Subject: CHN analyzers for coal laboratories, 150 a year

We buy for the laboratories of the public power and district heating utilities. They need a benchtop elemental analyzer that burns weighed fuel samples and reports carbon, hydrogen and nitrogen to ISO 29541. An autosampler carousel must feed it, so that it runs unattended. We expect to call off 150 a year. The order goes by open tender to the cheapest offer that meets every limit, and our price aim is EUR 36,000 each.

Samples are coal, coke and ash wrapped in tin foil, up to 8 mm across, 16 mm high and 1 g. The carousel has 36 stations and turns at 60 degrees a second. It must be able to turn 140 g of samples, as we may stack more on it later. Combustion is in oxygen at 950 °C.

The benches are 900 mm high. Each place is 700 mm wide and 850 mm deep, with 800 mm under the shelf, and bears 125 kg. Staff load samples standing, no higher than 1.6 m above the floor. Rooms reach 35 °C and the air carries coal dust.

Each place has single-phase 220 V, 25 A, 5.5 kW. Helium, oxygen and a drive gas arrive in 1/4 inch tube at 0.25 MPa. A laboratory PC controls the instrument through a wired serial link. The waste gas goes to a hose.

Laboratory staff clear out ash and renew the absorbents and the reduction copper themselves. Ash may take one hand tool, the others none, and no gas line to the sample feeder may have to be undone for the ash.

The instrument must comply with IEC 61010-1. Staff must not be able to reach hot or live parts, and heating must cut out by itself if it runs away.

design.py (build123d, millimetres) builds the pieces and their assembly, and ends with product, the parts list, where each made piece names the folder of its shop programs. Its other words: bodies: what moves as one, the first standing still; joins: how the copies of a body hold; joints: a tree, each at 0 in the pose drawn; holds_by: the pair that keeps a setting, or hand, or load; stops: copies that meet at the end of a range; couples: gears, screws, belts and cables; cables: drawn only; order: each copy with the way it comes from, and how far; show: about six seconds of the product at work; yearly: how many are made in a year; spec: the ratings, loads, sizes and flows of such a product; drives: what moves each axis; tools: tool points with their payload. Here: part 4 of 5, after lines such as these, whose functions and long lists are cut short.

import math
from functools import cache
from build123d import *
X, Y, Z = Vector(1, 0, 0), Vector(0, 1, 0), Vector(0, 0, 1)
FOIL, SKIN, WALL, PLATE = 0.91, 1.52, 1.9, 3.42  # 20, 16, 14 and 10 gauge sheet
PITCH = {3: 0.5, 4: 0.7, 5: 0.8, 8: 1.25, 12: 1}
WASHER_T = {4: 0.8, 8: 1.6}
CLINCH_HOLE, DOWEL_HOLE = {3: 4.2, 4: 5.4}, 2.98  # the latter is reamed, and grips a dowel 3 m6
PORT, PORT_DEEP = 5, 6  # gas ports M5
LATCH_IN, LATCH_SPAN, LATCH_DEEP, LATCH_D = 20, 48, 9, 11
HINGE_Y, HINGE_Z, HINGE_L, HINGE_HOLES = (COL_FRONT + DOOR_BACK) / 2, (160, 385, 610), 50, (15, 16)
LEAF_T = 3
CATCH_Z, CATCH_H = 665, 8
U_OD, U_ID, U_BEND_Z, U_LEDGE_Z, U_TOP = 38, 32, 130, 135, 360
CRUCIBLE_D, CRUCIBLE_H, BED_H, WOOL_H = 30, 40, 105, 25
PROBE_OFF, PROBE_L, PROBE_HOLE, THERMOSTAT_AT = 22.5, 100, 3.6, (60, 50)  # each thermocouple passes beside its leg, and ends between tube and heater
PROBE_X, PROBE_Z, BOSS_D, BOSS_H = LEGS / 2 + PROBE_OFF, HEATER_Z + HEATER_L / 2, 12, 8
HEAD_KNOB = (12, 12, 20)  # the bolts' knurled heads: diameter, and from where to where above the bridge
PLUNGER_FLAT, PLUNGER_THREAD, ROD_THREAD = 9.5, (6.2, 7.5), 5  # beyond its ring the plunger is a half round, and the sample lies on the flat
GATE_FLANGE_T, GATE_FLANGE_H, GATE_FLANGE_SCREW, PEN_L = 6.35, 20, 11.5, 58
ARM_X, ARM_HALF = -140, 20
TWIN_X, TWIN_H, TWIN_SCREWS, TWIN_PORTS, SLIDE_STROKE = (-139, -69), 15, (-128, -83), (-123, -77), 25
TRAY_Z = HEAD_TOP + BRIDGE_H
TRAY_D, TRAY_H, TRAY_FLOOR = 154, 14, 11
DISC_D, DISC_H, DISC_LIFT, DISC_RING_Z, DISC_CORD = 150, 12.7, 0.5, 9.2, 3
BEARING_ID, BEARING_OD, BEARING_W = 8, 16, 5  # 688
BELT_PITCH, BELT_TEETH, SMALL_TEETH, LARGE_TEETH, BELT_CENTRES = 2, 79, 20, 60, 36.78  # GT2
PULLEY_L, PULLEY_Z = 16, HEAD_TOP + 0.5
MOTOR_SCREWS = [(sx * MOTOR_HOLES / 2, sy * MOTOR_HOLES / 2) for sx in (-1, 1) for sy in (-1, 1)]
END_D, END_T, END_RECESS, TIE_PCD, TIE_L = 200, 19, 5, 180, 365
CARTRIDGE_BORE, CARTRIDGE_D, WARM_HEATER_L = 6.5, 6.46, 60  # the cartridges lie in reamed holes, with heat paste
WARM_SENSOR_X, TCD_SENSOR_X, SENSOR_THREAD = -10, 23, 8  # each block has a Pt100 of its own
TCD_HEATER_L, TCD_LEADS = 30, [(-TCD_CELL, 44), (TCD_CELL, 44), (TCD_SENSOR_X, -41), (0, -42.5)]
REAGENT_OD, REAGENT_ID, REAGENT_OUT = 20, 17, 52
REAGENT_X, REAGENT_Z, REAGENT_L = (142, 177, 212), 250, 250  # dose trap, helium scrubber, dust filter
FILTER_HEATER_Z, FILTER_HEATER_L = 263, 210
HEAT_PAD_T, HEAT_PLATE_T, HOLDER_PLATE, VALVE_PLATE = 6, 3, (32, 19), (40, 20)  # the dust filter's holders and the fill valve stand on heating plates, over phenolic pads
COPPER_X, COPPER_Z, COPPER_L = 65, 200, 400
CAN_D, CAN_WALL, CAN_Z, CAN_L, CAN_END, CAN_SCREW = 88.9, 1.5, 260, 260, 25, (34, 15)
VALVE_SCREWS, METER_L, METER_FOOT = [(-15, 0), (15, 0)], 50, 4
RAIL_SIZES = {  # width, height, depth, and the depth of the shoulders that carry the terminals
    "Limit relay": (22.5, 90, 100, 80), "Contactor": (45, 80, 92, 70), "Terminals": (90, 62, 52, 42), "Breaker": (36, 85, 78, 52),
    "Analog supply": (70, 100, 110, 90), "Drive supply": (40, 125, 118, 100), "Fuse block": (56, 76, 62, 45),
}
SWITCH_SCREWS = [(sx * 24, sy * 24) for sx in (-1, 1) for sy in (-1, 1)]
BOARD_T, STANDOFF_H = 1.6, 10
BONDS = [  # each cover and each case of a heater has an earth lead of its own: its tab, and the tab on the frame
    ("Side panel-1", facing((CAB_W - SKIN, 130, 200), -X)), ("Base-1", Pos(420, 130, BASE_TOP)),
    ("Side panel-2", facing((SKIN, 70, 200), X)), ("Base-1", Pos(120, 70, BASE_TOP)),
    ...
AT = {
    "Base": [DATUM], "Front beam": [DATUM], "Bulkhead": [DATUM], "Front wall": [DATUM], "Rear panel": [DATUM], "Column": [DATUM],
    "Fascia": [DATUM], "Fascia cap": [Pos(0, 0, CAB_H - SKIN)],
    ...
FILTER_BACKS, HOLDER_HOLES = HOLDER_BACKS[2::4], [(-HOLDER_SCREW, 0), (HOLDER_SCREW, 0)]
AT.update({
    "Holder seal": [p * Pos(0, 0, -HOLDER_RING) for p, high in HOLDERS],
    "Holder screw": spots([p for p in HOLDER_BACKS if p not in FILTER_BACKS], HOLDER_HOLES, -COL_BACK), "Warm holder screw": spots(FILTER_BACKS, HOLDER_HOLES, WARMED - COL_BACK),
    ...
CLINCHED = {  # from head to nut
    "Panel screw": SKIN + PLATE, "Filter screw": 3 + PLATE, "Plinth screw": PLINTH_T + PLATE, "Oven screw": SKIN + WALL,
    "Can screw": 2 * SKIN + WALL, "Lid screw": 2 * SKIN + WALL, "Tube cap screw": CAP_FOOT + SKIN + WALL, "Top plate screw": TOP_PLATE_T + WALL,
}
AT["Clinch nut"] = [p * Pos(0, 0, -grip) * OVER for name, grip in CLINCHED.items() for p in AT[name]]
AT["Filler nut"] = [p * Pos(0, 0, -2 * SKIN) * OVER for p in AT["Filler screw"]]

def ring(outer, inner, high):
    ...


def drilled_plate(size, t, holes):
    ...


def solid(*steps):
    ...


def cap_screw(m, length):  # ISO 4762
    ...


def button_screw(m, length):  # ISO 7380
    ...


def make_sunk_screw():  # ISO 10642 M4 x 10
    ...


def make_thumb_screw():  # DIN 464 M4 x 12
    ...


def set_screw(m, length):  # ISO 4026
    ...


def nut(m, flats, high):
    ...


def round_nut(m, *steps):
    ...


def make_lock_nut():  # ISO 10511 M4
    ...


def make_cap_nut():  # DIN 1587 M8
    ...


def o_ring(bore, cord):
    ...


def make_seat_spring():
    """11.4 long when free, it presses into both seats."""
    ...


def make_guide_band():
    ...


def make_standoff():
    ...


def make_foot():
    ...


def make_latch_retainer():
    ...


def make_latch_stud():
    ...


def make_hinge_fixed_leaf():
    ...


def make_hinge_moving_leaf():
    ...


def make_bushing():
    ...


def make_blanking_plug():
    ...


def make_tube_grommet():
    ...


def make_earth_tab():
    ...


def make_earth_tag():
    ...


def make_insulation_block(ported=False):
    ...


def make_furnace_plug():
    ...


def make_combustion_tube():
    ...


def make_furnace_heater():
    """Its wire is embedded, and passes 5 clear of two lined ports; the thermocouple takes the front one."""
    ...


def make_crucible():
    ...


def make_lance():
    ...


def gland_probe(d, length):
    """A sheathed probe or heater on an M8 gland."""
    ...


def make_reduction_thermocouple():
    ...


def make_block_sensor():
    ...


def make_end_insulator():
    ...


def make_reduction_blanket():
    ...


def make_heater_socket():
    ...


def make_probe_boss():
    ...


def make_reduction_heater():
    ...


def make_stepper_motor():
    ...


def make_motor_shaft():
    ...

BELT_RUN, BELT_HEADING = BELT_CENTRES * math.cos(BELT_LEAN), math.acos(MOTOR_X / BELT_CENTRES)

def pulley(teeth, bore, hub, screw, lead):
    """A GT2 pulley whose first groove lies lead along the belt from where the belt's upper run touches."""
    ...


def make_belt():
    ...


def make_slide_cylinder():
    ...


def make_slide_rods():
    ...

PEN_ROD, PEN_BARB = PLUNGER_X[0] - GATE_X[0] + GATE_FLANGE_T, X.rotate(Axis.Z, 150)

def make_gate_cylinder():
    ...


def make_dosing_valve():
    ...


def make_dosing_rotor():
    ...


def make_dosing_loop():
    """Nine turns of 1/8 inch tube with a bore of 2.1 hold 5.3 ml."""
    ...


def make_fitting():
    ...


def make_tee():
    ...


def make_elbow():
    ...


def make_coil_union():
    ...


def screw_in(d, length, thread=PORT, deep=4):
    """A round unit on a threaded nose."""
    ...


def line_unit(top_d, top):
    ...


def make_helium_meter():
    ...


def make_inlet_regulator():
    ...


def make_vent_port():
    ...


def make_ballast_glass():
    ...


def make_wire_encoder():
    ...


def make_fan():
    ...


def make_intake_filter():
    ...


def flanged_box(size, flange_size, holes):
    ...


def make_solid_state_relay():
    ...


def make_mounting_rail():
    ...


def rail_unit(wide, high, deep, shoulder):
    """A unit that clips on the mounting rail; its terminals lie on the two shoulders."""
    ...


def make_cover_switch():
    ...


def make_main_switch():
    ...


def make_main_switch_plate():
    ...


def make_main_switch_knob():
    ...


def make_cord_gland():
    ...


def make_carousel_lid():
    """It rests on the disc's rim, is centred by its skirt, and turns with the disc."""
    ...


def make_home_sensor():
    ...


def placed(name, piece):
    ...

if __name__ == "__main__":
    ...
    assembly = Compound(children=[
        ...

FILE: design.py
        *placed("Can screw", cap_screw(4, 8)),  # Can screw
        *placed("Probe screw", cap_screw(4, 8)),  # Probe screw
        *placed("Filter screw", cap_screw(4, 10)),  # Filter screw
        *placed("Holder screw", cap_screw(4, 12)),  # Holder screw
        *placed("Top plate screw", cap_screw(4, 12)),  # Top plate screw
        *placed("Head screw", cap_screw(4, 12)),  # Head screw
        *placed("Plinth screw", cap_screw(4, 16)),  # Plinth screw
        *placed("Warm valve screw", cap_screw(4, 16)),  # Warm valve screw
        *placed("Warm holder screw", cap_screw(4, 20)),  # Warm holder screw
        *placed("Bridge screw", cap_screw(4, 25)),  # Bridge screw
        *placed("Flange screw", solid((4, -30, 0), (8, 0, 10))),  # Flange screw
        *placed("Tray screw", cap_screw(4, 30)),  # Tray screw
        *placed("Manifold screw", cap_screw(4, 30)),  # Manifold screw
        *placed("Sink screw", cap_screw(4, 30)),  # Sink screw
        *placed("TCD screw", cap_screw(4, 40)),  # TCD screw
        *placed("TCD washer", ring(9, 4.3, WASHER_T[4])),  # TCD washer
        *placed("Cell screw", cap_screw(4, 50)),  # Cell screw
        *placed("Head bolt", solid((4, -80, 0), (7, 0, HEAD_KNOB[1]), HEAD_KNOB)),  # Head bolt
        *placed("Board screw", cap_screw(3, 6)),  # Board screw
        *placed("Motor screw", cap_screw(3, 8)),  # Motor screw
        *placed("Yoke screw", cap_screw(3, 10)),  # Yoke screw
        *placed("Gate flange screw", cap_screw(3, 12)),  # Gate flange screw
        *placed("Cylinder screw", cap_screw(3, 12)),  # Cylinder screw
        *placed("Front motor screw", cap_screw(3, 12)),  # Front motor screw
        *placed("Break screw", cap_screw(3, 16)),  # Break screw
        *placed("Leg screw", cap_screw(8, 25)),  # Leg screw
        *placed("Leg washer", ring(16, 8.4, WASHER_T[8])),  # Leg washer
        *placed("Rim screw", make_sunk_screw()),  # Rim screw
        *placed("Cover screw", make_sunk_screw()),  # Cover screw
        *placed("Latch screw", button_screw(3, 6)),  # Latch screw
        *placed("Bracket screw", button_screw(3, 6)),  # Bracket screw
        *placed("Insert screw", button_screw(3, 6)),  # Insert screw
        *placed("Hinge screw", button_screw(3, 5)),  # Hinge screw
        *placed("Filler screw", button_screw(3, 5)),  # Filler screw
        *placed("Guard screw", button_screw(4, 6)),  # Guard screw
        *placed("Panel screw", button_screw(4, 8)),  # Panel screw
        *placed("Main switch screw", button_screw(4, 12)),  # Main switch screw
        *placed("Small set screw", set_screw(3, 5)),  # Small set screw
        *placed("Large set screw", set_screw(4, 6)),  # Large set screw
        *placed("Earth nut", nut(4, 7, 3.2)),  # Earth nut
        *placed("Probe nut", nut(4, 7, 3.2)),  # Probe nut
        *placed("Clinch nut", round_nut(4, (CLINCH_HOLE[4], -0.9, 0), (7.9, 0, 2))),  # Clinch nut
        *placed("Filler nut", round_nut(3, (CLINCH_HOLE[3], -0.9, 0), (6.3, 0, 1.5))),  # Filler nut
        *placed("Fan stud", solid((4, 0, 35))),  # Fan stud
        *placed("Fan nut", make_lock_nut()),  # Fan nut
        *placed("Earth lock nut", make_lock_nut()),  # Earth lock nut
        *placed("Filter nut", round_nut(4, (8, 0, 5.2), (16, 5.2, 9.2))),  # Filter nut
        *placed("Head dowel", solid((3, 0, 20))),  # Head dowel
        *placed("Cap nut", make_cap_nut()),  # Cap nut
        *placed("Tie rod", solid((8, -TIE_L, 0))),  # Tie rod
        *placed("Drive dowel", solid((3, 0, 5))),  # Drive dowel
        *placed("Home magnet", solid((6, 0, 3))),  # Home magnet
        *placed("Bearing outer ring", ring(BEARING_OD, 10.7, BEARING_W)),  # Bearing outer ring
        *placed("Bearing inner ring", ring(10.6, BEARING_ID, BEARING_W)),  # Bearing inner ring
        *placed("Tube seal", o_ring(37.5, 2.5)),  # Tube seal
        *placed("Lance seal", o_ring(23.2, 1.8)),  # Lance seal
        *placed("Plug seal", o_ring(31.5, 2)),  # Plug seal
        *placed("Drop seal", o_ring(23.2, 1.8)),  # Drop seal
        *placed("Slide seal", o_ring(15.2, 1.5)),  # Slide seal
        *placed("Gate seal", o_ring(15.2, 1.5)),  # Gate seal
        *placed("Cell seal", o_ring(15, 1.8)),  # Cell seal
        *placed("Seat spring", make_seat_spring()),  # Seat spring
        *placed("Plunger seal", o_ring(11.2, 1.5)),  # Plunger seal
        *placed("Piston seal", o_ring(143.4, 3.5)),  # Piston seal
        *placed("Holder seal", o_ring(19.7, 2)),  # Holder seal
        *placed("Disc ring", o_ring(146, DISC_CORD)),  # Disc ring
        *placed("Guide band", make_guide_band()),  # Guide band
        *placed("Lid screw", make_thumb_screw()),  # Lid screw
        *placed("Tube cap screw", make_thumb_screw()),  # Tube cap screw
        *placed("Foot", make_foot()),  # Foot
        *placed("Latch retainer", make_latch_retainer()),  # Latch retainer
        *placed("Latch stud", make_latch_stud()),  # Latch stud
        *placed("Hinge fixed leaf", make_hinge_fixed_leaf()),  # Hinge fixed leaf
        *placed("Hinge moving leaf", make_hinge_moving_leaf()),  # Hinge moving leaf
        *placed("Door magnet", solid((5, -8, 0), (16, 0, CATCH_H))),  # Door magnet
        *placed("Earth stud", solid((10, 0, 1.5), (4, -16, 0))),  # Earth stud
        *placed("Filter stud", solid((5.5, -0.7, 0), (4, -20, -0.7))),  # Filter stud
        *placed("Guard nut", nut(4, 9, 3.5)),  # Guard nut
        *placed("Earth tab", make_earth_tab()),  # Earth tab
        *placed("Main switch", make_main_switch()),  # Main switch
        *placed("Main switch plate", make_main_switch_plate()),  # Main switch plate
        *placed("Main switch knob", make_main_switch_knob()),  # Main switch knob
        *placed("Earth tag", make_earth_tag()),  # Earth tag
        *placed("Earth washer", ring(8, 4.3, 0.9)),  # Earth washer
        *placed("Cover switch", make_cover_switch()),  # Cover switch
        *placed("Insulation block", make_insulation_block()),  # Insulation block
        *placed("Ported block", make_insulation_block(ported=True)),  # Ported block
        *placed("Furnace plug", make_furnace_plug()),  # Furnace plug
        *placed("Combustion tube", make_combustion_tube()),  # Combustion tube
        *placed("Furnace heater", make_furnace_heater()),  # Furnace heater
        *placed("Crucible", make_crucible()),  # Crucible
        *placed("Wool plug", solid((U_ID, 0, WOOL_H))),  # Wool plug
        *placed("Reagent bed", solid((U_ID - 1, 0, BED_H))),  # Reagent bed
        *placed("Lance", make_lance()),  # Lance
        *placed("Thermocouple", gland_probe(3, PROBE_L)),  # Thermocouple
        *placed("Reduction thermocouple", make_reduction_thermocouple()),  # Reduction thermocouple
        *placed("Thermostat", screw_in(16, 14, 4, 6)),  # Thermostat
        *placed("Plate heater", gland_probe(CARTRIDGE_D, WARM_HEATER_L)),  # Plate heater
        *placed("TCD heater", gland_probe(CARTRIDGE_D, TCD_HEATER_L)),  # TCD heater
        *placed("Filter heater", ring(REAGENT_OD + 6, REAGENT_OD - 0.6, FILTER_HEATER_L)),  # Filter heater
        *placed("Holder heater", drilled_plate(HOLDER_PLATE, HEAT_PLATE_T, HOLDER_HOLES)),  # Holder heater
        *placed("Valve heater", drilled_plate(VALVE_PLATE, HEAT_PLATE_T, VALVE_SCREWS)),  # Valve heater
        *placed("Block sensor", make_block_sensor()),  # Block sensor
        *placed("Gate cylinder", make_gate_cylinder()),  # Gate cylinder
        *placed("Gate rod", solid((4, -PEN_ROD - ROD_THREAD, 9), (9.9, 9, 15))),  # Gate rod
        *placed("Slide cylinder", make_slide_cylinder()),  # Slide cylinder
        *placed("Slide rods", make_slide_rods()),  # Slide rods
        *placed("Stepper motor", make_stepper_motor()),  # Stepper motor
        *placed("Motor shaft", make_motor_shaft()),  # Motor shaft
        *placed("Small pulley", pulley(SMALL_TEETH, 5, 16, 3, BELT_PITCH / 2 - BELT_RUN)),  # Small pulley
        *placed("Large pulley", pulley(LARGE_TEETH, BEARING_ID, 20, 4, BELT_PITCH / 2)),  # Large pulley
        *placed("Belt", make_belt()),  # Belt
        *placed("Bearing spacer", ring(10.5, BEARING_ID + 0.1, TRAY_Z + TRAY_FLOOR - 2 * BEARING_W - PULLEY_Z - PULLEY_L)),  # Bearing spacer
        *placed("Home sensor", make_home_sensor()),  # Home sensor
        *placed("Carousel lid", make_carousel_lid()),  # Carousel lid
        *placed("Ballast glass", make_ballast_glass()),  # Ballast glass
        *placed("Wire encoder", make_wire_encoder()),  # Wire encoder
        *placed("Wire eye", screw_in(7, 9, 4, 6)),  # Wire eye
        *placed("Relief valve", screw_in(12, 28)),  # Relief valve
        *placed("Pressure sensor", screw_in(16, 30)),  # Pressure sensor
        *placed("Ballast sensor", screw_in(16, 30)),  # Ballast sensor
        *placed("Oven heater", flanged_box((60, 60, 75), (40, 90), [(0, -38), (0, 38)])),  # Oven heater
        *placed("Dosing valve", make_dosing_valve()),  # Dosing valve
        *placed("Dosing rotor", make_dosing_rotor()),  # Dosing rotor
        *placed("Dosing loop", make_dosing_loop()),  # Dosing loop
        *placed("Infrared source", screw_in(22, 25, 12, 7)),  # Infrared source
        *placed("Infrared detector", screw_in(22, 25, 12, 7)),  # Infrared detector
        *placed("Filament", gland_probe(3, 28)),  # Filament
        *placed("Reduction heater", make_reduction_heater()),  # Reduction heater
        *placed("Reduction blanket", make_reduction_blanket()),  # Reduction blanket
        *placed("End insulator", make_end_insulator()),  # End insulator
        *placed("Heater socket", make_heater_socket()),  # Heater socket
        *placed("Probe boss", make_probe_boss()),  # Probe boss
        *placed("Reagent tube", ring(REAGENT_OD, REAGENT_ID, REAGENT_L)),  # Reagent tube
        *placed("Sorbent", solid((REAGENT_ID + 0.04, 0, REAGENT_L - 2 * WOOL_H))),  # Sorbent
        *placed("Reduction tube", ring(REAGENT_OD, REAGENT_ID, COPPER_L)),  # Reduction tube
        *placed("Copper packing", solid((REAGENT_ID - 1, 0, CAN_L - 2 * CAN_END))),  # Copper packing
        *placed("Tube plug", solid((REAGENT_ID, 0, CAN_END))),  # Tube plug
        *placed("Manifold valve", screw_in(22, 30)),  # Manifold valve
        *placed("Ballast valve", screw_in(22, 30)),  # Ballast valve
        *placed("Oxygen valve", screw_in(22, 30)),  # Oxygen valve
        *placed("Vent valve", screw_in(10, 20)),  # Vent valve
        *placed("Low flow orifice", make_fitting()),  # Low flow orifice
        *placed("High flow orifice", make_tee()),  # High flow orifice
        *placed("Purge orifice", make_fitting()),  # Purge orifice
        *placed("Flow controller", line_unit(18, 52)),  # Flow controller
        *placed("Helium meter", make_helium_meter()),  # Helium meter
        *placed("Line valve", line_unit(19, 44)),  # Line valve
        *placed("Ballast regulator", line_unit(18, 52)),  # Ballast regulator
        *placed("Inlet regulator", make_inlet_regulator()),  # Inlet regulator
        *placed("PC socket", solid((16, -12, 0), (19, 0, 6))),  # PC socket
        *placed("Vent port", make_vent_port()),  # Vent port
        *placed("Panel nut", nut(16, 19, 4)),  # Panel nut
        *placed("Cord gland", make_cord_gland()),  # Cord gland
        *placed("Gland nut", nut(25, 32, 6)),  # Gland nut
        *placed("Holder fitting", make_fitting()),  # Holder fitting
        *placed("Cell fitting", make_fitting()),  # Cell fitting
        *placed("TCD fitting", make_fitting()),  # TCD fitting
        *placed("Manifold fitting", make_fitting()),  # Manifold fitting
        *placed("Elbow", make_elbow()),  # Elbow
        *placed("Gate elbow", make_elbow()),  # Gate elbow
        *placed("Head elbow", make_elbow()),  # Head elbow
        *placed("Outlet elbow", make_elbow()),  # Outlet elbow
        *placed("Coil union", make_coil_union()),  # Coil union
        *placed("Solid state relay", make_solid_state_relay()),  # Solid state relay
        *placed("Mounting rail", make_mounting_rail()),  # Mounting rail
        *placed("Limit relay", rail_unit(*RAIL_SIZES["Limit relay"])),  # Limit relay
        *placed("Contactor", rail_unit(*RAIL_SIZES["Contactor"])),  # Contactor
        *placed("Terminals", rail_unit(*RAIL_SIZES["Terminals"])),  # Terminals
        *placed("Breaker", rail_unit(*RAIL_SIZES["Breaker"])),  # Breaker
        *placed("Analog supply", rail_unit(*RAIL_SIZES["Analog supply"])),  # Analog supply
        *placed("Drive supply", rail_unit(*RAIL_SIZES["Drive supply"])),  # Drive supply
        *placed("Fuse block", rail_unit(*RAIL_SIZES["Fuse block"])),  # Fuse block
        *placed("Mains filter", flanged_box((88, 56, 45), (114, 30), [(-52, 0), (52, 0)])),  # Mains filter
        *placed("Fan", make_fan()),  # Fan
        *placed("Intake filter", make_intake_filter()),  # Intake filter
        *placed("Standoff", make_standoff()),  # Standoff
        *placed("Bushing", make_bushing()),  # Bushing
        *placed("Tube grommet", make_tube_grommet()),  # Tube grommet
        *placed("Oven plug", make_blanking_plug()),  # Oven plug
    ])


# ---------------------------------------------------------------- product
def made(folder, material, finish):
    return {"folder": folder, "material": material, "finish": finish}


def unit(name, material, finish, grams, threads=(), **words):
    return {"bought": name, "material": material, "finish": finish, "grams": grams, "threads": list(threads), **words}


def thread(is_male, d, start, end, pitch=None):
    return {"male": is_male, "d": d, "pitch": pitch or PITCH[d], "from": list(start), "to": list(end)}


def male(d, z0, z1, pitch=None):
    return thread(True, d, (0, 0, z0), (0, 0, z1), pitch)


def females(d, points, z0, z1):
    return [thread(False, d, (x, y, z0), (x, y, z1)) for x, y in points]


def leaf_threads(side):
    return [thread(False, 3, (SKIN, side * HINGE_HOLES[0], s * HINGE_HOLES[1]), (SKIN + LEAF_T, side * HINGE_HOLES[0], s * HINGE_HOLES[1])) for s in (-1, 1)]


PIECES = {
    "Base": made("base", "steel DC01", "#b9bcc3 paint"),
    "Front beam": made("front_beam", "steel DC01", "#b9bcc3 paint"),
    "Bulkhead": made("bulkhead", "steel DC01", "#b9bcc3 paint"),
    "Front wall": made("front_wall", "steel DC01", "#b9bcc3 paint"),
    "Rear panel": made("rear_panel", "steel DC01", "#b9bcc3 paint"),
    "Column": made("column", "steel DC01", "#b9bcc3 paint"),
    "Column lid": made("column_lid", "steel DC01", "#b9bcc3 paint"),
    "Fascia": made("fascia", "steel DC01", "#b9bcc3 paint"),
    "Fascia cap": made("fascia_cap", "steel DC01", "#b9bcc3 paint"),
    "Lug": made("lug", "steel DC01", "#b9bcc3 paint"),
    "Top cover": made("top_cover", "steel DC01", "#b9bcc3 paint"),
    "Side panel": made("side_panel", "steel DC01", "#b9bcc3 paint"),
    "Door skin": made("door_skin", "steel DC01", "#b9bcc3 paint"),
    "Door cap": made("door_cap", "steel DC01", "#b9bcc3 paint"),
    "Housing floor": made("housing_floor", "steel DC01", "#b9bcc3 paint"),
    "Housing shell": made("housing_shell", "steel DC01", "#b9bcc3 paint"),
    "Front cover": made("front_cover", "steel DC01", "#b9bcc3 paint"),
    "Tab": made("tab", "steel DC01", "#b9bcc3 paint"),
    "Oven side": made("oven_side", "steel DC01", "#b9bcc3 paint"),
    "Front foot boss": made("front_foot_boss", "mild steel S235", "#b9bcc3 paint"),
    "Rear foot boss": made("rear_foot_boss", "mild steel S235", "#b9bcc3 paint"),
    "Post": made("post", "mild steel S235", "#b9bcc3 paint"),
    "Side rail": made("side_rail", "mild steel S235", "#b9bcc3 paint"),
    "Cross rail": made("cross_rail", "mild steel S235", "#b9bcc3 paint"),
    "Air filter": made("air_filter", "foam", "black foam"),
    "Filter frame": made("filter_frame", "galvanised steel DX51D", "zinc steel"),
    "Furnace guard": made("furnace_guard", "stainless steel 304", "stainless steel"),
    "Finger cup": made("finger_cup", "PA12", "#b9bcc3 paint"),
    "Rim": made("rim", "aluminium 6061-T6", "black anodised"),
    "Deck": made("deck", "stainless steel 304", "brushed stainless steel"),
    "Deck insert": made("deck_insert", "stainless steel 304", "brushed stainless steel"),
    "Duct collar": made("duct_collar", "foam", "black foam"),
    "Filler": made("filler", "steel DC01", "dark grey paint"),
    "Furnace case": made("furnace_case", "galvanised steel DX51D", "zinc steel"),
    "Top plate": made("top_plate", "stainless steel 304", "stainless steel"),
    "Gate plunger": made("gate_plunger", "stainless steel 303", "stainless steel"),
    "Lance holder": made("lance_holder", "stainless steel 303", "stainless steel"),
    "Heat break": made("heat_break", "phenolic laminate", "brown plastic"),  # its glass-cloth grade, NEMA G-3, which bears 175 C
    "Loader bracket": made("loader_bracket", "stainless steel 304", "polished stainless steel"),
    "Guide strip": made("guide_strip", "PTFE", "white plastic"),
    "Hub shaft": made("hub_shaft", "stainless steel 303", "stainless steel"),
    "Dial": made("dial", "aluminium 5052-H32", "#38393b anodised"),
    "Ballast gasket": made("ballast_gasket", "rubber FKM", "black rubber"),
    "Oven cover": made("oven_cover", "galvanised steel DX51D", "zinc steel"),
    "TCD cover": made("tcd_cover", "galvanised steel DX51D", "zinc steel"),
    "Cell pad": made("cell_pad", "phenolic laminate", "brown plastic"),
    "TCD pad": made("tcd_pad", "phenolic laminate", "brown plastic"),
    "Ballast plinth": made("ballast_plinth", "phenolic laminate", "brown plastic"),
    "Infrared cell": made("infrared_cell", "brass C360", "gold"),
    "TCD block": made("tcd_block", "stainless steel 303", "stainless steel"),
    "Reduction can": made("reduction_can", "stainless steel 304", "stainless steel"),
    "Can bracket": made("can_bracket", "stainless steel 304", "stainless steel"),
    "Heat sink": made("heat_sink", "aluminium 6063-T6", "black anodised"),
    "Controller board": made("controller_board", "FR4", "green"),
    "Detector board": made("detector_board", "FR4", "green"),
    "Side mat": made("side_mat", "foam", "light grey foam"),
    "Cover mat": made("cover_mat", "foam", "light grey foam"),
    "Roof mat": made("roof_mat", "foam", "light grey foam"),
    "Bulkhead mat": made("bulkhead_mat", "foam", "light grey foam"),
    "TCD jacket": made("tcd_jacket", "foam", "light grey foam"),
    "TCD lid": made("tcd_lid", "foam", "light grey foam"),
    "Head flange": made("head_flange", "aluminium 6061-T6", "aluminium"),
    "Outlet flange": made("outlet_flange", "aluminium 6061-T6", "aluminium"),
    "Gate block": made("gate_block", "aluminium 6061-T6", "aluminium"),
    "Gate flange": made("gate_flange", "aluminium 6061-T6", "aluminium"),
    "Head plate": made("head_plate", "aluminium 6061-T6", "aluminium"),
    "Slide": made("slide", "aluminium 6061-T6", "aluminium"),
    "Bridge": made("bridge", "aluminium 6061-T6", "aluminium"),
    "Tray": made("tray", "aluminium 6061-T6", "aluminium"),
    "Carousel disc": made("carousel_disc", "aluminium 6061-T6", "aluminium"),
    "Ballast leg": made("ballast_leg", "aluminium 6061-T6", "aluminium"),
    "Ballast bottom": made("ballast_bottom", "aluminium 6061-T6", "aluminium"),
    "Ballast lid": made("ballast_lid", "aluminium 6061-T6", "aluminium"),
    "Ballast piston": made("ballast_piston", "aluminium 6061-T6", "aluminium"),
    "Warm plate": made("warm_plate", "aluminium 6061-T6", "aluminium"),
    "Lower holder": made("lower_holder", "aluminium 6061-T6", "aluminium"),
    "Upper holder": made("upper_holder", "aluminium 6061-T6", "aluminium"),
    "Tube cap": made("tube_cap", "aluminium 6061-T6", "aluminium"),
    "Manifold": made("manifold", "aluminium 6061-T6", "aluminium"),
    "Gate seat": made("gate_seat", "PTFE", "white plastic"),
    "Slide seat": made("slide_seat", "PTFE", "white plastic"),
    "Cooling coil": made("cooling_coil", "stainless steel 316", "stainless steel"),
    "Cell mat": made("cell_mat", "foam", "light grey foam"),
    "Holder pad": made("holder_pad", "phenolic laminate", "brown plastic"),
    "Valve pad": made("valve_pad", "phenolic laminate", "brown plastic"),
    "Case screw": {"bought": "ISO4762 M4x6"},
    "Oven screw": {"bought": "ISO4762 M4x6"},
    "Rail screw": {"bought": "ISO4762 M4x6"},
    "TCD cover screw": {"bought": "ISO4762 M4x6"},
    "Relay screw": {"bought": "ISO4762 M4x8"},
    "Cover peg": {"bought": "ISO4762 M4x8"},
    "Earth screw": {"bought": "ISO4762 M4x8"},
    "Unit screw": {"bought": "ISO4762 M4x8"},
    "Switch screw": {"bought": "ISO4762 M4x8"},
    "Can screw": {"bought": "ISO4762 M4x8"},
    "Probe screw": {"bought": "ISO4762 M4x8"},
    "Filter screw": {"bought": "ISO4762 M4x10"},
    "Holder screw": {"bought": "ISO4762 M4x12"},
    "Top plate screw": {"bought": "ISO4762 M4x12"},
    "Head screw": {"bought": "ISO4762 M4x12"},
    "Plinth screw": {"bought": "ISO4762 M4x16"},
    "Warm valve screw": {"bought": "ISO4762 M4x16", "material": "stainless steel 304", "finish": "stainless steel"},
    "Warm holder screw": {"bought": "ISO4762 M4x20", "material": "stainless steel 304", "finish": "stainless steel"},
    "Bridge screw": {"bought": "ISO4762 M4x25"},
    "Flange screw": unit("knurled screw M4 x 30, head 8 x 10", "steel", "nickel", 7, [male(4, 0, -30)]),
    "Tray screw": {"bought": "ISO4762 M4x30"},
    "Manifold screw": {"bought": "ISO4762 M4x30"},
    "Sink screw": {"bought": "ISO4762 M4x30"},
    "TCD screw": {"bought": "ISO4762 M4x40"},
    "TCD washer": {"bought": "ISO7089 M4"},
    "Cell screw": {"bought": "ISO4762 M4x50"},
    "Head bolt": unit("knurled screw M4 x 80, turned to order, collar 7 x 12, head 12 x 8", "steel", "nickel", 18.7, [male(4, -60, -80)]),
    "Board screw": {"bought": "ISO4762 M3x6"},
    "Motor screw": {"bought": "ISO4762 M3x8"},
    "Yoke screw": {"bought": "ISO4762 M3x10"},
    "Gate flange screw": {"bought": "ISO4762 M3x12"},
    "Cylinder screw": {"bought": "ISO4762 M3x12"},
    "Front motor screw": {"bought": "ISO4762 M3x12"},
    "Break screw": {"bought": "ISO4762 M3x16"},
    "Leg screw": {"bought": "ISO4762 M8x25"},
    "Leg washer": {"bought": "ISO7089 M8"},
    "Rim screw": {"bought": "ISO10642 M4x10"},
    "Cover screw": {"bought": "ISO10642 M4x10"},
    "Latch screw": {"bought": "ISO7380 M3x6"},
    "Bracket screw": {"bought": "ISO7380 M3x6"},
    "Insert screw": {"bought": "ISO7380 M3x6"},
    "Hinge screw": {"bought": "ISO7380 M3x5"},
    "Filler screw": {"bought": "ISO7380 M3x5"},
    "Guard screw": {"bought": "ISO7380 M4x6"},
    "Panel screw": {"bought": "ISO7380 M4x8"},
    "Main switch screw": {"bought": "ISO7380 M4x12"},
    "Small set screw": {"bought": "ISO4026 M3x5"},
    "Large set screw": {"bought": "ISO4026 M4x6"},
    "Earth nut": {"bought": "ISO4032 M4"},
    "Probe nut": {"bought": "ISO4032 M4"},
    "Clinch nut": {"bought": "CLINCH M4"},
    "Filler nut": {"bought": "CLINCH M3"},
    "Fan stud": {"bought": "STUD M4x35"},
    "Fan nut": {"bought": "ISO10511 M4"},
    "Earth lock nut": {"bought": "ISO10511 M4"},
    "Filter nut": {"bought": "DIN466 M4"},
    "Head dowel": {"bought": "ISO2338 3x20"},
    "Cap nut": {"bought": "DIN1587 M8"},
    "Tie rod": {"bought": "ROD M8x365"},
    "Drive dowel": {"bought": "ISO2338 3x5"},
    "Home magnet": {"bought": "MAGNET 6x3"},
    "Bearing outer ring": {"bought": "BEARING 688"},
    "Bearing inner ring": {"bought": "BEARING 688"},
    "Tube seal": {"bought": "ORING 37.5x2.5", "material": "rubber FKM", "finish": "black rubber"},
    "Lance seal": {"bought": "ORING 23.2x1.8", "material": "rubber FKM", "finish": "black rubber"},
    "Plug seal": {"bought": "ORING 31.5x2", "material": "rubber FKM", "finish": "black rubber"},
    "Drop seal": {"bought": "ORING 23.2x1.8", "material": "rubber FKM", "finish": "black rubber"},
    "Slide seal": {"bought": "ORING 15.2x1.5", "material": "rubber FKM", "finish": "black rubber"},
    "Gate seal": {"bought": "ORING 15.2x1.5", "material": "rubber FKM", "finish": "black rubber"},
    "Cell seal": {"bought": "ORING 15x1.8", "material": "rubber FKM", "finish": "black rubber"},
    "Seat spring": unit("crest-to-crest wave spring with flat ends for an 18 bore, free length 11.4, 22 N at 7.1", "stainless spring steel 301", "stainless steel", 1, flexible=True),
    "Plunger seal": {"bought": "ORING 11.2x1.5", "material": "rubber FKM", "finish": "black rubber"},
    "Piston seal": {"bought": "ORING 143.4x3.5", "material": "rubber FKM", "finish": "black rubber"},
    "Holder seal": {"bought": "ORING 19.7x2", "material": "rubber FKM", "finish": "black rubber"},
    "Disc ring": {"bought": "ORING 146x3", "material": "silicone", "finish": "#b5361c rubber"},
    "Guide band": unit("PTFE guide band 4 x 1.55, cut to length for a 150 bore", "PTFE", "white plastic", 6, flexible=True),
    "Lid screw": unit("knurled thumb screw M4 x 12, with collar, head 16 x 9.5", "stainless steel 303", "stainless steel", 8.7, [male(4, 0, -12)]),
    "Tube cap screw": unit("knurled thumb screw M4 x 12, with collar, head 16 x 9.5", "stainless steel 303", "stainless steel", 8.7, [male(4, 0, -12)]),
    "Foot": unit("rubber foot with stud 42 x 22, M8 x 16, 72 kg", "rubber on a steel stud", "black rubber", 55, [male(8, 0, 16)]),
    "Latch retainer": unit("retainer for a flush panel fastener, holes 48 apart", "zinc", "zinc steel", 35, females(3, [(-LATCH_SPAN / 2, 0), (LATCH_SPAN / 2, 0)], 0, -7)),
    "Latch stud": unit("slotted flush panel screw M5 x 12", "steel", "nickel", 5, [male(5, -4, -16)]),
    "Hinge fixed leaf": unit("concealed stop hinge 50 x 44, 90 degrees, tapped M3", "steel", "zinc steel", 28, leaf_threads(1)),
    "Hinge moving leaf": unit("concealed stop hinge 50 x 44, 90 degrees, tapped M3", "steel", "zinc steel", 22, leaf_threads(-1)),
    "Door magnet": unit("pot magnet 16 x 8 with M5 stud, 15 N", "ferrite magnet in steel", "zinc steel", 11, [male(5, 0, -8)]),
    "Earth stud": unit("weld screw M4 x 16, head 10", "mild steel", "steel", 2.4, [male(4, -1, -16)]),
    "Filter stud": unit("weld stud M4 x 20", "mild steel", "steel", 2, [male(4, -1.5, -20)]),
    "Guard nut": unit("weld nut M4, DIN 929", "stainless steel 304", "stainless steel", 1.2, females(4, [(0, 0)], 0, 3.5)),
    "Earth tab": unit("weld-on earth tab 6.3 x 0.8 for a push-on receptacle", "stainless steel 304", "stainless steel", 0.7),
    "Main switch": unit("rotary cam switch 32 A, 2 positions 0-1, 3-pole, plate 64 x 64", "PA6", "black plastic", 165, females(4, SWITCH_SCREWS, -SKIN, -SKIN - 12)),
    "Main switch plate": unit("rotary cam switch 32 A, 2 positions 0-1, 3-pole, plate 64 x 64", "ABS", "grey plastic", 20),
    "Main switch knob": unit("rotary cam switch 32 A, 2 positions 0-1, 3-pole, plate 64 x 64", "PA6", "black plastic", 16),
    "Earth tag": unit("ring terminal for 4 mm2 earth wire", "copper", "tin", 2),
    "Earth washer": unit("serrated lock washer DIN 6798 A 4.3", "spring steel", "zinc steel", 0.15),
    "Cover switch": unit("plunger interlock switch 250 V 5 A, 4 mm overtravel", "PBT", "black plastic", 18),
    "Insulation block": unit("vacuum-formed ceramic fibre half block 1260 C, 300 kg/m3, 211 x 83 x 287", "ceramic", "#e6dfd0 ceramic", 1220),
    "Ported block": unit("vacuum-formed ceramic fibre half block 1260 C, 300 kg/m3, 211 x 83 x 287, with two probe holes", "ceramic", "#e6dfd0 ceramic", 1220),
    "Furnace plug": unit("insulating firebrick plug 1260 C, 60 x 56 x 210", "ceramic", "#e6dfd0 ceramic", 70),
    "Combustion tube": unit("quartz U-tube 38 x 3, legs 75 apart", "quartz glass", "clear", 430),
    "Furnace heater": unit("ceramic trough heater 52 x 72 x 160, embedded FeCrAl, alumina-lined probe ports, 220 V 600 W, 1050 C", "ceramic", "#d9c7a5 ceramic", 430),
    "Crucible": unit("porous ceramic crucible 30 x 40", "ceramic", "white ceramic", 20),
    "Wool plug": unit("quartz wool plug 32 x 25", "quartz wool felt", "white", 2),
    "Reagent bed": unit("furnace reagent, calcium oxide and alumina, 85 ml", "ceramic", "light grey", 85),
    "Lance": unit("quartz oxygen lance 15 x 175 with funnel head", "quartz glass", "clear", 29),
    "Thermocouple": unit("duplex type K thermocouple 3 x 100, insulated in an alloy 600 sheath, with M8 gland", "stainless steel", "stainless steel", 14, [male(8, 0, -6)]),
    "Reduction thermocouple": unit("angled duplex type K thermocouple 1.5 x 100, insulated in an earthed alloy 600 sheath, with M4 lug", "stainless steel", "stainless steel", 8),
    "Thermostat": unit("bimetal disc thermostat, 160 C, opens when hot, 10 A, M4 stud", "ceramic", "white ceramic", 7, [male(4, 0, -6)]),
    "Plate heater": unit("cartridge heater 6.5 x 60, 220 V 125 W with thermal fuse, M8 gland", "stainless steel", "stainless steel", 18, [male(8, 0, -6)]),
    "TCD heater": unit("cartridge heater 6.5 x 30, 24 V 15 W with thermal fuse, M8 gland", "stainless steel", "stainless steel", 13, [male(8, 0, -6)]),
    "Filter heater": unit("self-regulating silicone heater sleeve 20 x 210, 24 V 25 W, 70 C", "silicone", "#b5361c rubber", 60),
    "Holder heater": unit("self-regulating PTC heating plate 32 x 19 x 3 with two holes, 24 V 10 W, 70 C", "aluminium", "aluminium", 6),
    "Valve heater": unit("self-regulating PTC heating plate 40 x 20 x 3 with two holes, 24 V 10 W, 70 C", "aluminium", "aluminium", 8),
    "Block sensor": unit("screw-in Pt100 sensor M5 x 8, class A", "stainless steel", "stainless steel", 4, [male(5, 0, -SENSOR_THREAD)]),
    "Gate cylinder": unit("pen air cylinder 10 x 20, double acting, magnetic piston, reed switch", "stainless steel", "stainless steel", 24, [male(8, 0, -6, 1), *females(PORT, [(0, 0)], PEN_L, PEN_L - 6)]),
    "Gate rod": unit("pen air cylinder 10 x 20, double acting, magnetic piston, reed switch", "stainless steel", "ground steel", 6, [male(4, -PEN_ROD, -PEN_ROD - ROD_THREAD)]),
    "Slide cylinder": unit("twin rod air cylinder 10 x 25, double acting, reed switch", "aluminium", "aluminium", 95, females(3, [(x, 0) for x in TWIN_SCREWS], 0, 6) + [thread(False, PORT, (x, ARM_HALF - 0.5, TWIN_H / 2), (x, ARM_HALF - 5.5, TWIN_H / 2)) for x in TWIN_PORTS]),
    "Slide rods": unit("twin rod air cylinder 10 x 25, double acting, reed switch", "steel", "ground steel", 35),
    "Stepper motor": unit("NEMA stepper motor 17, 42 x 20, D shaft 5, 0.14 N m, 1 A", "laminated steel", "black paint", 126, females(3, MOTOR_SCREWS, 0, -4.5)),
    "Motor shaft": unit("NEMA stepper motor 17, 42 x 20, D shaft 5, 0.14 N m, 1 A", "stainless steel 303", "ground steel", 6),
    "Small pulley": unit("timing pulley GT2, 20 teeth, 6 mm belt, bore 5", "aluminium 6061", "aluminium", 6, [thread(False, 3, (0, 2.5, 3.5), (0, 8, 3.5))]),
    "Large pulley": unit("timing pulley GT2, 60 teeth, 6 mm belt, bore 8", "aluminium 6061", "aluminium", 32, [thread(False, 4, (0, 4, 3.5), (0, 10, 3.5))]),
    "Belt": unit("timing belt round-tooth 2 mm, 6 wide, endless, 158 long, 79 teeth", "rubber", "black rubber", 1.2, flexible=True),
    "Bearing spacer": unit("spacer ring 8 x 10.5 x 1.5", "steel", "steel", 0.4),
    "Home sensor": unit("Hall sensor M5, 5 to 24 V", "stainless steel", "stainless steel", 4, [male(5, 0, TRAY_FLOOR - 0.5)]),
    "Carousel lid": unit("clear polycarbonate lid 154 across with knob, 3 mm sheet bonded on a turned ring", "PC", "clear", 90),
    "Ballast glass": unit("precision bore borosilicate cylinder 150 H9 x 5 x 310", "glass", "clear", 1680),
    "Wire encoder": unit("sealed draw-wire encoder 300 mm, 5 V, M8 nose", "aluminium", "black paint", 140, [male(8, 0, -10)]),
    "Wire eye": unit("draw-wire end fitting M4", "brass", "brass", 3, [male(4, 0, -6)]),
    "Relief valve": unit("relief valve M5, 50 kPa, cleaned for oxygen", "brass", "brass", 18, [male(PORT, 0, -4)]),
    "Pressure sensor": unit("pressure sensor M5, 0 to 400 kPa, 5 V", "stainless steel", "stainless steel", 28, [male(PORT, 0, -4)]),
    "Ballast sensor": unit("absolute pressure sensor M5, 0 to 160 kPa, 5 V", "stainless steel", "stainless steel", 28, [male(PORT, 0, -4)]),
    "Oven heater": unit("PTC fan heater 220 V 150 W with Pt100 and thermal cut-out", "aluminium", "black paint", 330),
    "Dosing valve": unit("six-port dosing valve with 5 ml loop and air actuator, spring return, 60 degrees, 1 N m", "stainless steel", "stainless steel", 520),
    "Dosing rotor": unit("six-port dosing valve with 5 ml loop and air actuator, spring return, 60 degrees, 1 N m", "stainless steel", "brass", 28),
    "Dosing loop": unit("six-port dosing valve with 5 ml loop and air actuator, spring return, 60 degrees, 1 N m", "stainless steel 316", "stainless steel", 55),
    "Infrared source": unit("pulsed infrared source with gas-tight sapphire window, M12 x 1, 5 V 0.7 W", "aluminium", "black paint", 22, [male(12, 0, -7)]),
    "Infrared detector": unit("thermopile infrared detector with band filter and gas-tight window, M12 x 1", "aluminium", "aluminium", 22, [male(12, 0, -7)]),
    "Filament": unit("TCD filament 30 ohm in a sealed M8 holder", "stainless steel", "brass", 9, [male(8, 0, -6)]),
    "Reduction heater": unit("alumina heater tube 25 x 30 x 230, wire-wound outside, 220 V 400 W, beaded leads", "ceramic", "#d9c7a5 ceramic", 250),
    "Reduction blanket": unit("ceramic fibre sleeve 33 x 85 x 105, notched", "ceramic", "white", 130),
    "End insulator": unit("ceramic end insulator 85 x 25, notched", "ceramic", "#e6dfd0 ceramic", 65),
    "Heater socket": unit("weld-in heater feed-through 16, two poles in a ceramic insert, covered terminals outside", "stainless steel 304", "stainless steel", 22),
    "Probe boss": unit("weld-in thermocouple boss M8", "stainless steel 304", "stainless steel", 9, females(8, [(0, 0)], BOSS_H, 0)),
    "Reagent tube": unit("borosilicate reagent tube 20 x 1.5 x 250", "glass", "clear", 49),
    "Sorbent": unit("tube packing between wool plugs: filter wool, or soda lime and perchlorate", "felt", "#d8cfb8", 35),
    "Reduction tube": unit("quartz tube 20 x 1.5 x 400", "quartz glass", "clear", 77),
    "Copper packing": unit("copper sticks and catalyst, 42 ml", "copper", "copper", 130),
    "Tube plug": unit("quartz wool plug 17 x 25", "quartz wool felt", "white", 0.6),
    "Manifold valve": unit("3/2 manifold solenoid valve M5, 24 V 0.7 W, normally closed", "brass", "nickel", 60, [male(PORT, 0, -4)]),
    "Ballast valve": unit("3/2 manifold solenoid valve M5, 24 V 2.5 W, normally closed, supply and exhaust seats 1.5 mm", "brass", "nickel", 60, [male(PORT, 0, -4)]),  # the rising piston's air leaves by its exhaust
    "Oxygen valve": unit("2/2 manifold solenoid valve M5, 24 V 0.7 W, normally closed, cleaned for oxygen", "brass", "nickel", 60, [male(PORT, 0, -4)]),
    "Vent valve": unit("2/2 miniature solenoid vent valve M5, 24 V 0.5 W, normally closed, cleaned for oxygen", "stainless steel", "nickel", 8, [male(PORT, 0, -4)]),
    "Low flow orifice": unit("tube fitting M5 with a 0.15 mm jewel orifice, 0.6 l/min of oxygen at 0.25 MPa", "brass", "brass", 5, [male(PORT, 0, -4)]),
    "High flow orifice": unit("tube tee M5 with a 0.4 mm jewel orifice in its stud, 4.2 l/min of oxygen at 0.25 MPa", "brass", "brass", 7, [male(PORT, 0, -4)]),
    "Purge orifice": unit("tube fitting M5 with a 0.25 mm jewel orifice, 1.6 l/min of oxygen at 0.25 MPa", "brass", "brass", 5, [male(PORT, 0, -4)]),
    "Flow controller": unit("mechanical flow controller, 200 ml/min of helium", "aluminium", "black paint", 70),
    "Helium meter": unit("mass flow meter with pressure output, 500 ml/min of helium, 0 to 400 kPa, 5 V", "PPS", "black plastic", 40),
    "Line valve": unit("2/2 inert solenoid valve 24 V 2.5 W, normally closed, for 70 C", "PPS", "black paint", 75),
    "Ballast regulator": unit("low-pressure regulator 5 to 30 kPa with free reverse flow", "aluminium", "blue plastic", 70),
    "Inlet regulator": unit("panel gas regulator M16 x 1, 0.25 MPa, 1/4 inch inlet", "brass", "nickel", 290, [male(16, 0, -12, 1)]),
    "PC socket": unit("circular panel socket GX16, 4 poles", "zinc", "nickel", 9, [male(16, 0, -12, 1)]),
    "Vent port": unit("panel union M16 x 1, two 4 mm push-in sockets to one hose barb", "brass", "nickel", 25, [male(16, 0, -12, 1)]),

    "Panel nut": unit("panel nut M16 x 1", "brass", "nickel", 4, [thread(False, 16, (0, 0, 0), (0, 0, 4), 1)]),
    "Cord gland": unit("cable gland M25 x 1.5, cable 9 to 17 mm, nylon", "PA6", "black plastic", 19, [male(25, 0, -10, 1.5)]),
    "Gland nut": unit("gland locknut M25 x 1.5", "PA6", "black plastic", 3, [thread(False, 25, (0, 0, 0), (0, 0, 6), 1.5)]),
    "Holder fitting": unit("tube fitting M5, straight", "brass", "brass", 5, [male(PORT, 0, -4)]),
    "Cell fitting": unit("tube fitting M5, straight", "brass", "brass", 5, [male(PORT, 0, -4)]),
    "TCD fitting": unit("tube fitting M5, straight", "brass", "brass", 5, [male(PORT, 0, -4)]),
    "Manifold fitting": unit("tube fitting M5, straight", "brass", "brass", 5, [male(PORT, 0, -4)]),
    "Elbow": unit("tube fitting M5, swivel elbow", "brass", "nickel", 6, [male(PORT, 0, -4)]),
    "Gate elbow": unit("tube fitting M5, swivel elbow", "brass", "brass", 6, [male(PORT, 0, -4)]),
    "Head elbow": unit("tube fitting M5, swivel elbow, cleaned for oxygen", "brass", "brass", 6, [male(PORT, 0, -4)]),
    "Outlet elbow": unit("all-metal compression elbow M5 for 4 mm tube, 450 C", "stainless steel 316", "stainless steel", 7, [male(PORT, 0, -4)]),
    "Coil union": unit("all-metal compression union for 4 mm tube, with a support sleeve for PTFE", "stainless steel 316", "stainless steel", 12),
    "Solid state relay": unit("solid state relay 25 A, 24 to 380 V AC, control 3 to 32 V DC", "potted plastic", "white plastic", 103),
    "Mounting rail": unit("mounting rail EN 60715 35 x 7.5 x 230", "steel", "zinc steel", 80),
    "Limit relay": unit("rail temperature limiter, three type K inputs and two interlock inputs, 24 V, spring clip", "PC", "grey plastic", 170),
    "Contactor": unit("rail contactor 2-pole 32 A, coil 24 V 3 W, spring clip", "PA6", "dark grey plastic", 420),
    "Terminals": unit("rail terminal set 6 mm2 with earth terminal and branch fuses, spring clip", "PA6", "grey plastic", 150),
    "Breaker": unit("rail circuit breaker 2-pole 32 A with 30 mA residual current trip, spring clip", "PA6", "white plastic", 250),
    "Analog supply": unit("rail linear power supply 220 V to 5 V 3 A, spring clip", "aluminium", "aluminium", 600),
    "Drive supply": unit("rail power supply 220 V to 24 V 10 A, spring clip", "aluminium", "aluminium", 620),
    "Fuse block": unit("rail fuse terminal block 24 V, nine ways with 0 V return, 5 x 20 fuses of 0.5 to 4 A, spring clip", "PA6", "grey plastic", 130),
    "Mains filter": unit("mains filter 250 V 30 A", "steel", "tin", 480),
    "Fan": unit("axial fan 120 x 120 x 25, 24 V 4 W, 135 m3/h, closed corners", "PBT", "black plastic", 172),
    "Intake filter": unit("magnetic fan filter 120, nylon mesh in a frame of magnet strip", "ferrite magnet in rubber", "black plastic", 25),
    "Standoff": unit("male-female hexagon standoff M3 x 10 + 6", "brass", "brass", 2, [male(3, 0, -6), *females(3, [(0, 0)], STANDOFF_H, 3)]),
    "Bushing": unit("nylon push-in bushing 25 x 21", "PA6", "black plastic", 2),
    "Tube grommet": unit("push-in grommet 25 with four holes for 4 mm tube", "rubber", "black rubber", 5),
    "Oven plug": unit("nylon snap-in blanking plug 25", "PA6", "black plastic", 3),
}


def each(name, *numbers):
    """The copies of a piece, or those with these numbers."""
    return [f"{name}-{k}" for k in numbers or range(1, len(AT[name]) + 1)]


def every(*names):
    return [copy for name in names for copy in each(name)]


def put(name, *numbers, way=None, travel=30, **words):
    """Steps that put the copies, each along its own z axis unless a way or a path is given."""
    ways = {}
    for copy in each(name, *numbers):
        own = AT[name][int(copy.rpartition("-")[2]) - 1].z_axis.direction
        ways.setdefault(tuple(round(v, 3) + 0 for v in (own if way is None else way)), []).append(copy)
    return [{"put": copies, **(words or {"from": list(direction), "travel": travel})} for direction, copies in ways.items()]


def one_by_one(name, *numbers, **words):
    return [step for k in numbers or range(1, len(AT[name]) + 1) for step in put(name, k, **words)]


def together(copies, way, travel=40):
    return [{"put": copies, "from": list(way), "travel": travel}]


def group(name, steps, way=None, travel=60, **words):
    """What is built aside, and then put as one."""
    return [{"group": name, "steps": steps}, {"put": ["@" + name], **(words or {"from": list(way), "travel": travel})}]


def pairs(first, second, how):
    """Joins copy by copy; a single copy on either side takes all those of the other."""
    count = max(len(first), len(second))
    return [[first[k % len(first)], second[k % len(second)], how] for k in range(count)]


def twice(copies):
    return [copy for copy in copies for _ in (0, 1)]


def earth_tabs(*pieces):
    return put("Earth tab", *[k for k, (piece, place) in enumerate(BONDS, 1) if piece in pieces], travel=15)


def warm_back(number):
    return put("Holder heater", number) + put("Holder pad", number)


def clinch_nuts(*screws):
    """Steps that press in the nuts for these screws."""
    return put("Clinch nut", *[k for k, screw in enumerate(every(*CLINCHED), 1) if screw in screws], travel=10)


RAIL_UNITS = (["Limit relay", "Contactor", "Terminals", "Breaker"], ["Analog supply", "Drive supply", "Fuse block"])
OUT_OF_COLUMN, OUT_TO_THE_LEFT = [[0, 0, 12], [0, -110, 0]], [[0, 50, 0], [-260, 0, 0]]
OUT_AT_THE_TOP = [[-80, 0, 0], [0, 10, 0], [0, 0, 400]]

JOINS = [
    # frame: MIG stitch welds; sheet on sheet: plug welds; seams that show are ground flush
    *pairs(every("Front beam", "Rear foot boss", "Post", "Bulkhead", "Rear panel", "Earth stud"), each("Base"), "weld"),
    *pairs(every("Front foot boss", "Housing floor"), each("Front beam"), "weld"),
    *pairs(each("Post"), each("Side rail"), "weld"), *pairs(twice(each("Cross rail")), each("Side rail"), "weld"),
    *pairs(each("Post", 1, 2) + every("Column", "Fascia"), each("Front wall"), "weld"), *pairs(each("Post", 3, 4), each("Rear panel"), "weld"),
    *pairs(each("Lug"), ["Cross rail-2", "Side rail-1", "Cross rail-1", "Side rail-2", "Side rail-2", "Post-2", "Post-4", "Side rail-1", "Post-3", "Post-1", "Column-1", "Door skin-1"], "weld"),
    ["Fascia cap-1", "Fascia-1", "weld"], ["Housing shell-1", "Housing floor-1", "weld"],
    *pairs(each("Tab", 1, 2, 3, 4), each("Housing shell"), "weld"), *pairs(each("Tab", 5, 6, 7, 8), each("Front cover"), "weld"),
    *pairs(each("Door cap"), each("Door skin"), "weld"), *pairs(each("Oven side"), each("Bulkhead"), "weld"),
    *pairs(each("Can bracket", 1) + each("Heater socket"), each("Reduction can"), "weld"), *pairs(each("Probe boss"), each("Furnace case", 2), "weld"),
    *pairs(each("Filter stud"), each("Top cover"), "weld"), *pairs(each("Guard nut"), each("Can bracket"), "weld"), *pairs(each("Earth tab"), [piece for piece, place in BONDS], "weld"),
    *pairs(each("Clinch nut"), 10 * each("Base") + twice(each("Oven side", 1)) + twice(each("Oven side", 2)) + 8 * each("Front wall") + twice(each("Furnace case")), "press"),
    *pairs(each("Filler nut"), each("Housing shell"), "press"), *pairs(each("Fan stud"), 4 * each("Front wall") + 8 * each("Rear panel"), "press"),
    ["Finger cup-1", "Door skin-1", "glue"], *pairs(every("Dial", "Home magnet"), each("Carousel disc"), "glue"),
    *pairs(each("TCD jacket")[1:] + each("TCD lid"), each("TCD jacket"), "glue"), ["Bulkhead mat-1", "Bulkhead-1", "glue"], ["Duct collar-1", "Front wall-1", "glue"],
    *pairs(each("Side mat"), each("Oven side"), "glue"), *pairs(every("Cover mat", "Roof mat"), each("Oven cover"), "glue"), *pairs(each("Cell mat"), each("Infrared cell"), "glue"),
    *pairs(each("Bearing outer ring"), each("Tray"), "press"), ["Drive dowel-1", "Hub shaft-1", "press"], *pairs(each("Head dowel"), each("Head flange"), "press"),
    ["Carousel disc-1", "Hub shaft-1", "rests"], ["Carousel lid-1", "Carousel disc-1", "rests"], ["Crucible-1", "Combustion tube-1", "rests"], ["Crucible-2", "Crucible-1", "rests"],
    ["Deck-1", "Rim-1", "rests"], *pairs(each("Furnace plug"), every("Insulation block", "Ported block"), "rests"), ["Intake filter-1", "Rear panel-1", "magnet"],
    ["Reduction heater-1", "End insulator-1", "rests"],  # it stands in the lower seat, and the upper one only guides it
    ["Filter heater-1", "Reagent tube-3", "press"],  # the sleeve is stretched over the tube
    *pairs(each("Cooling coil"), every("Outlet elbow", "Coil union"), "crimp"),  # by the ferrules of the compression fittings
    # wool is stuffed into the tubes and stays by its own spring; the granules lie loose between two plugs
    *pairs(each("Sorbent"), each("Reagent tube"), "press"), *pairs(each("Tube plug"), each("Reduction tube"), "press"), *pairs(each("Wool plug"), each("Combustion tube"), "press"),
    # the glass tubes are pushed by hand into the O-rings of both holders
    *pairs(each("Holder seal", 1, 2, 3, 4), every("Reagent tube", "Reduction tube"), "press"),
    *pairs(each("Tube seal"), each("Combustion tube"), "press"),  # the U-tube stands in the insulation, and the O-rings of both flanges grip it
    # bushings and grommets catch behind the sheet with a lip
    *pairs(each("Bushing"), each("Column") + 8 * each("Front wall") + 5 * each("Bulkhead") + each("Housing shell") + each("Oven side", 1, 1) + every("Column", "Column", "Deck insert"), "press"),
    *pairs(each("Tube grommet"), each("Column"), "press"), *pairs(each("Oven plug"), each("Oven side", 2), "snap"),
    *[join for k, units in enumerate(RAIL_UNITS) for join in pairs(every(*units), each("Mounting rail", k + 1), "clamp")],
]

# The set screws, the yoke screws and the gate's rod go in with thread-locking compound.
# The gate plunger's ring and its round run on a film of oxygen-safe PFPE grease; its flat stays dry.
LOADING_HEAD = [
    *put("Gate block"), *put("Heat break", way=-Z), *put("Break screw"), *put("Head elbow"), *put("Relief valve", 2), *put("Vent valve"),
    *group("gate cylinder", put("Gate flange") + together(every("Gate cylinder", "Gate rod"), -X, 45) + put("Gate elbow") + group("plunger", put("Gate plunger") + put("Plunger seal", way=-X), X), -X),
    *put("Gate flange screw"), *group("gate seat", put("Gate seat") + put("Gate seal"), Z), *put("Seat spring"), *put("Drop seal"),
    *group("head plate", put("Head plate") + together(every("Stepper motor", "Motor shaft"), -Z) + put("Motor screw") + put("Front motor screw") + put("Loader bracket", way=-Z, travel=45) + put("Bracket screw")
           + together(every("Slide cylinder", "Slide rods"), Z) + put("Cylinder screw") + put("Elbow", 1, 2), Z),
    *put("Head screw"), *group("slide seat", put("Slide seat") + put("Slide seal", way=-Z), Z), *put("Slide", path=[[10, 0, 0], [0, 0, 30]]), *put("Guide strip"), *put("Yoke screw"),
    *put("Small pulley"), *put("Small set screw"), *put("Bridge"), *put("Bridge screw"),
    *group("tray", put("Tray") + [step for k in (1, 2) for step in together(each("Bearing outer ring", k) + each("Bearing inner ring", k), Z)] + put("Home sensor", way=-Z)
           + group("hub", put("Hub shaft") + put("Drive dowel"), Z) + put("Bearing spacer", way=-Z) + put("Large pulley", way=-Z) + put("Large set screw"), Z),
    *put("Belt", in_place="wound"),  # it is endless, and is slipped over both pulleys while the tray is still loose
    *put("Tray screw", travel=35),
]

ORDER = [
    # the weldment, which is then coated
    *put("Base"), *clinch_nuts(*every("Panel screw", "Filter screw", "Plinth screw")), *put("Rear foot boss", way=-Z), *put("Earth stud"), *put("Front beam", way=-Y), *put("Front foot boss", way=-Z),
    *put("Bulkhead"), *earth_tabs("Bulkhead-1"), *[step for k in (1, 2) for step in group(f"oven side {k}", put("Oven side", k) + clinch_nuts(*each("Oven screw", 2 * k - 1, 2 * k)), -X)],
    *put("Post", travel=60), *put("Side rail", way=Z), *put("Cross rail", way=Z),
    *put("Lug", *range(1, 11)), *group("front wall", put("Front wall") + clinch_nuts(*every("Can screw", "Lid screw", "Tube cap screw")) + put("Fan stud", 1, 2, 3, 4, way=-Y, travel=40) + earth_tabs("Front wall-1"), -Y),
    *group("rear panel", put("Rear panel") + put("Fan stud", *range(5, 13), way=Y, travel=40), Y), *put("Column", way=-Y), *put("Lug", 11),
    *group("fascia", put("Fascia") + put("Fascia cap"), -Y),
    *put("Housing floor", way=-Y), *group("shell", put("Housing shell") + put("Filler nut", travel=10), path=[[0, 0, 6], [0, -230, 0]]), *put("Tab", 1, 2, 3, 4),
    *earth_tabs("Base-1", "Column-1", "Housing floor-1", "Housing shell-1"),
    *group("front cover", put("Front cover") + put("Tab", 5, 6, 7, 8, way=Y) + earth_tabs("Front cover-1") + put("Cover peg"), Z)[:1],
    *group("door", put("Door skin") + put("Door cap", way=Y) + put("Lug", 12, way=Y) + earth_tabs("Door skin-1") + put("Finger cup", path=[[-2, 0, 0], [0, 40, 0]]), Z)[:1],
    *put("Foot", way=-Z), *put("Door magnet"), *put("Bushing", 1, 18, travel=120), *put("Tube grommet", travel=120), *put("Bushing", 19, path=[[-12, 0, 0], [0, -80, 0]]),
    *put("Duct collar", way=X, travel=200),
    *put("Bushing", *range(2, 10), path=[[0, 70, 0], [200, 0, 0]]), *put("Bushing", *range(10, 15), path=[[12, 0, 0], [0, 20, 0], [210, 0, 0]]),
    *put("Bushing", 15, path=[[12, 0, 0], [0, -200, 0]]), *put("Bushing", 16, 17, path=[[0, -40, 0], [-260, 0, 0]]), *put("Oven plug", path=[[0, -20, 0], [-260, 0, 0]]),
    # reduction furnace and reagent tubes
    *[step for k in (1, 2, 3, 4) for step in group(f"lower holder {k}", put("Lower holder", k) + put("Holder seal", k) + put("Holder fitting", k) + (k == 3) * warm_back(1), -Y, 110)],
    *put("Holder screw", *range(1, 7), path=OUT_TO_THE_LEFT), *put("Warm holder screw", 1, 2, path=OUT_TO_THE_LEFT),
    *[step for k in (1, 2, 3) for step in group(f"reagent tube {k}", put("Reagent tube", k) + put("Sorbent", k, travel=240) + (k == 3) * put("Filter heater", travel=250), path=OUT_OF_COLUMN)],
    *group("reduction furnace", put("Can bracket", 1) + put("Guard nut", 1, travel=10) + earth_tabs("Can bracket-1") + put("Reduction can") + put("Heater socket")
           + put("End insulator", 1, travel=270) + put("Reduction blanket", 1, travel=250) + put("Reduction heater", travel=260) + put("Reduction blanket", 2, way=Z, travel=140)
           + put("End insulator", 2, way=Z) + group("upper bracket", put("Can bracket", 2) + put("Guard nut", 2, travel=10), Z)
           + put("Reduction thermocouple", travel=110) + put("Probe screw") + put("Probe nut"), -Y, 150),
    *put("Can screw"),
    *[step for k in (1, 2, 3) for step in group(f"upper holder {k}", put("Upper holder", k) + put("Holder seal", k + 4) + put("Holder fitting", k + 4) + (k == 3) * warm_back(2), path=OUT_OF_COLUMN)],
    *put("Holder screw", *range(7, 11), path=OUT_TO_THE_LEFT), *put("Warm holder screw", 3, 4, path=OUT_TO_THE_LEFT), *put("Furnace guard", way=-Y, travel=150), *put("Guard screw"),
    *group("reduction tube", put("Reduction tube") + put("Tube plug", 1, way=-Z, travel=90) + put("Copper packing", travel=330) + put("Tube plug", 2, travel=110), Z, 530),
    *group("tube cap", put("Tube cap") + put("Holder seal", 8) + put("Holder fitting", 8), path=OUT_OF_COLUMN), *put("Tube cap screw"), *put("Column lid", travel=50), *put("Lid screw"),
    # electrics and valves
    *put("Fan", 1, travel=40), *put("Fan", 2, 3, way=-Y, travel=40), *put("Fan nut", travel=15), *put("Intake filter"), *put("Main switch", way=-Y), *together(every("Main switch plate", "Main switch knob"), Y), *put("Main switch screw"),
    *put("Cord gland"), *put("Gland nut"), *put("Inlet regulator"), *put("PC socket"), *put("Vent port"), *put("Panel nut"),
    *put("Earth nut"), *put("Earth tag", 1), *put("Earth washer", 1), *put("Earth lock nut"),
    *put("Heat sink"), *put("Sink screw"), *put("Solid state relay"), *put("Relay screw"),
    *[step for k, units in enumerate(RAIL_UNITS) for step in group(f"rail {k + 1}", put("Mounting rail", k + 1) + [s for name in units for s in put(name, way=Y, travel=240)], path=[[8, 0, 0], [0, -25, 0], [220, 0, 0]])],
    *put("Rail screw"), *put("Mains filter", path=[[0, 0, 5], [100, 0, 0]]), *put("Filter screw"),
    *put("Manifold"), *put("Manifold screw"), *put("Oxygen valve"), *put("Manifold valve"), *put("Ballast valve"),
    *[step for name in ("Low flow orifice", "High flow orifice", "Purge orifice", "Manifold fitting", "Pressure sensor") for step in put(name, travel=8)],
    *put("Side mat", 1, path=[[0, 8, 0], [-290, 0, 0]]), *put("Side mat", 2, way=-X, travel=290), *put("Bulkhead mat", way=-X, travel=290),
    *put("Valve pad"), *put("Valve heater"), *put("Line valve"), *put("Warm valve screw"), *put("Ballast regulator"), *put("Flow controller"), *put("Helium meter"),
    *put("Oven heater"), *together(every("Dosing valve", "Dosing rotor", "Dosing loop"), -X), *put("Unit screw"),
    *put("Standoff", *range(1, 7)), *put("Controller board"), *put("Board screw", *range(1, 7)),
    *put("Standoff", *range(7, 13), path=OUT_AT_THE_TOP), *put("Detector board", path=OUT_AT_THE_TOP), *put("Board screw", *range(7, 13), path=OUT_AT_THE_TOP),
    # detectors
    *put("Cell pad", path=OUT_AT_THE_TOP), *group("warm plate", put("Warm plate") + put("Plate heater", travel=62) + put("Block sensor", 1), path=OUT_AT_THE_TOP),
    *[step for k in (1, 2, 3) for step in group(f"cell {k}", put("Infrared cell", k) + put("Cell seal", k, k + 3) + put("Infrared source", k) + put("Infrared detector", k), path=OUT_AT_THE_TOP)],
    *put("Cell screw", travel=55),
    *put("Earth tag", 2), *put("Earth washer", 2), *put("Earth screw"),
    *put("Cell fitting"), *put("Cell mat"),
    *put("TCD pad"), *put("TCD block"), *put("TCD washer"), *put("TCD screw", travel=45), *put("Filament"), *put("TCD heater", travel=35), *put("Block sensor", 2), *put("TCD fitting"),
    *one_by_one("TCD jacket", travel=55), *put("TCD lid"), *put("TCD cover", travel=60), *put("TCD cover screw"),
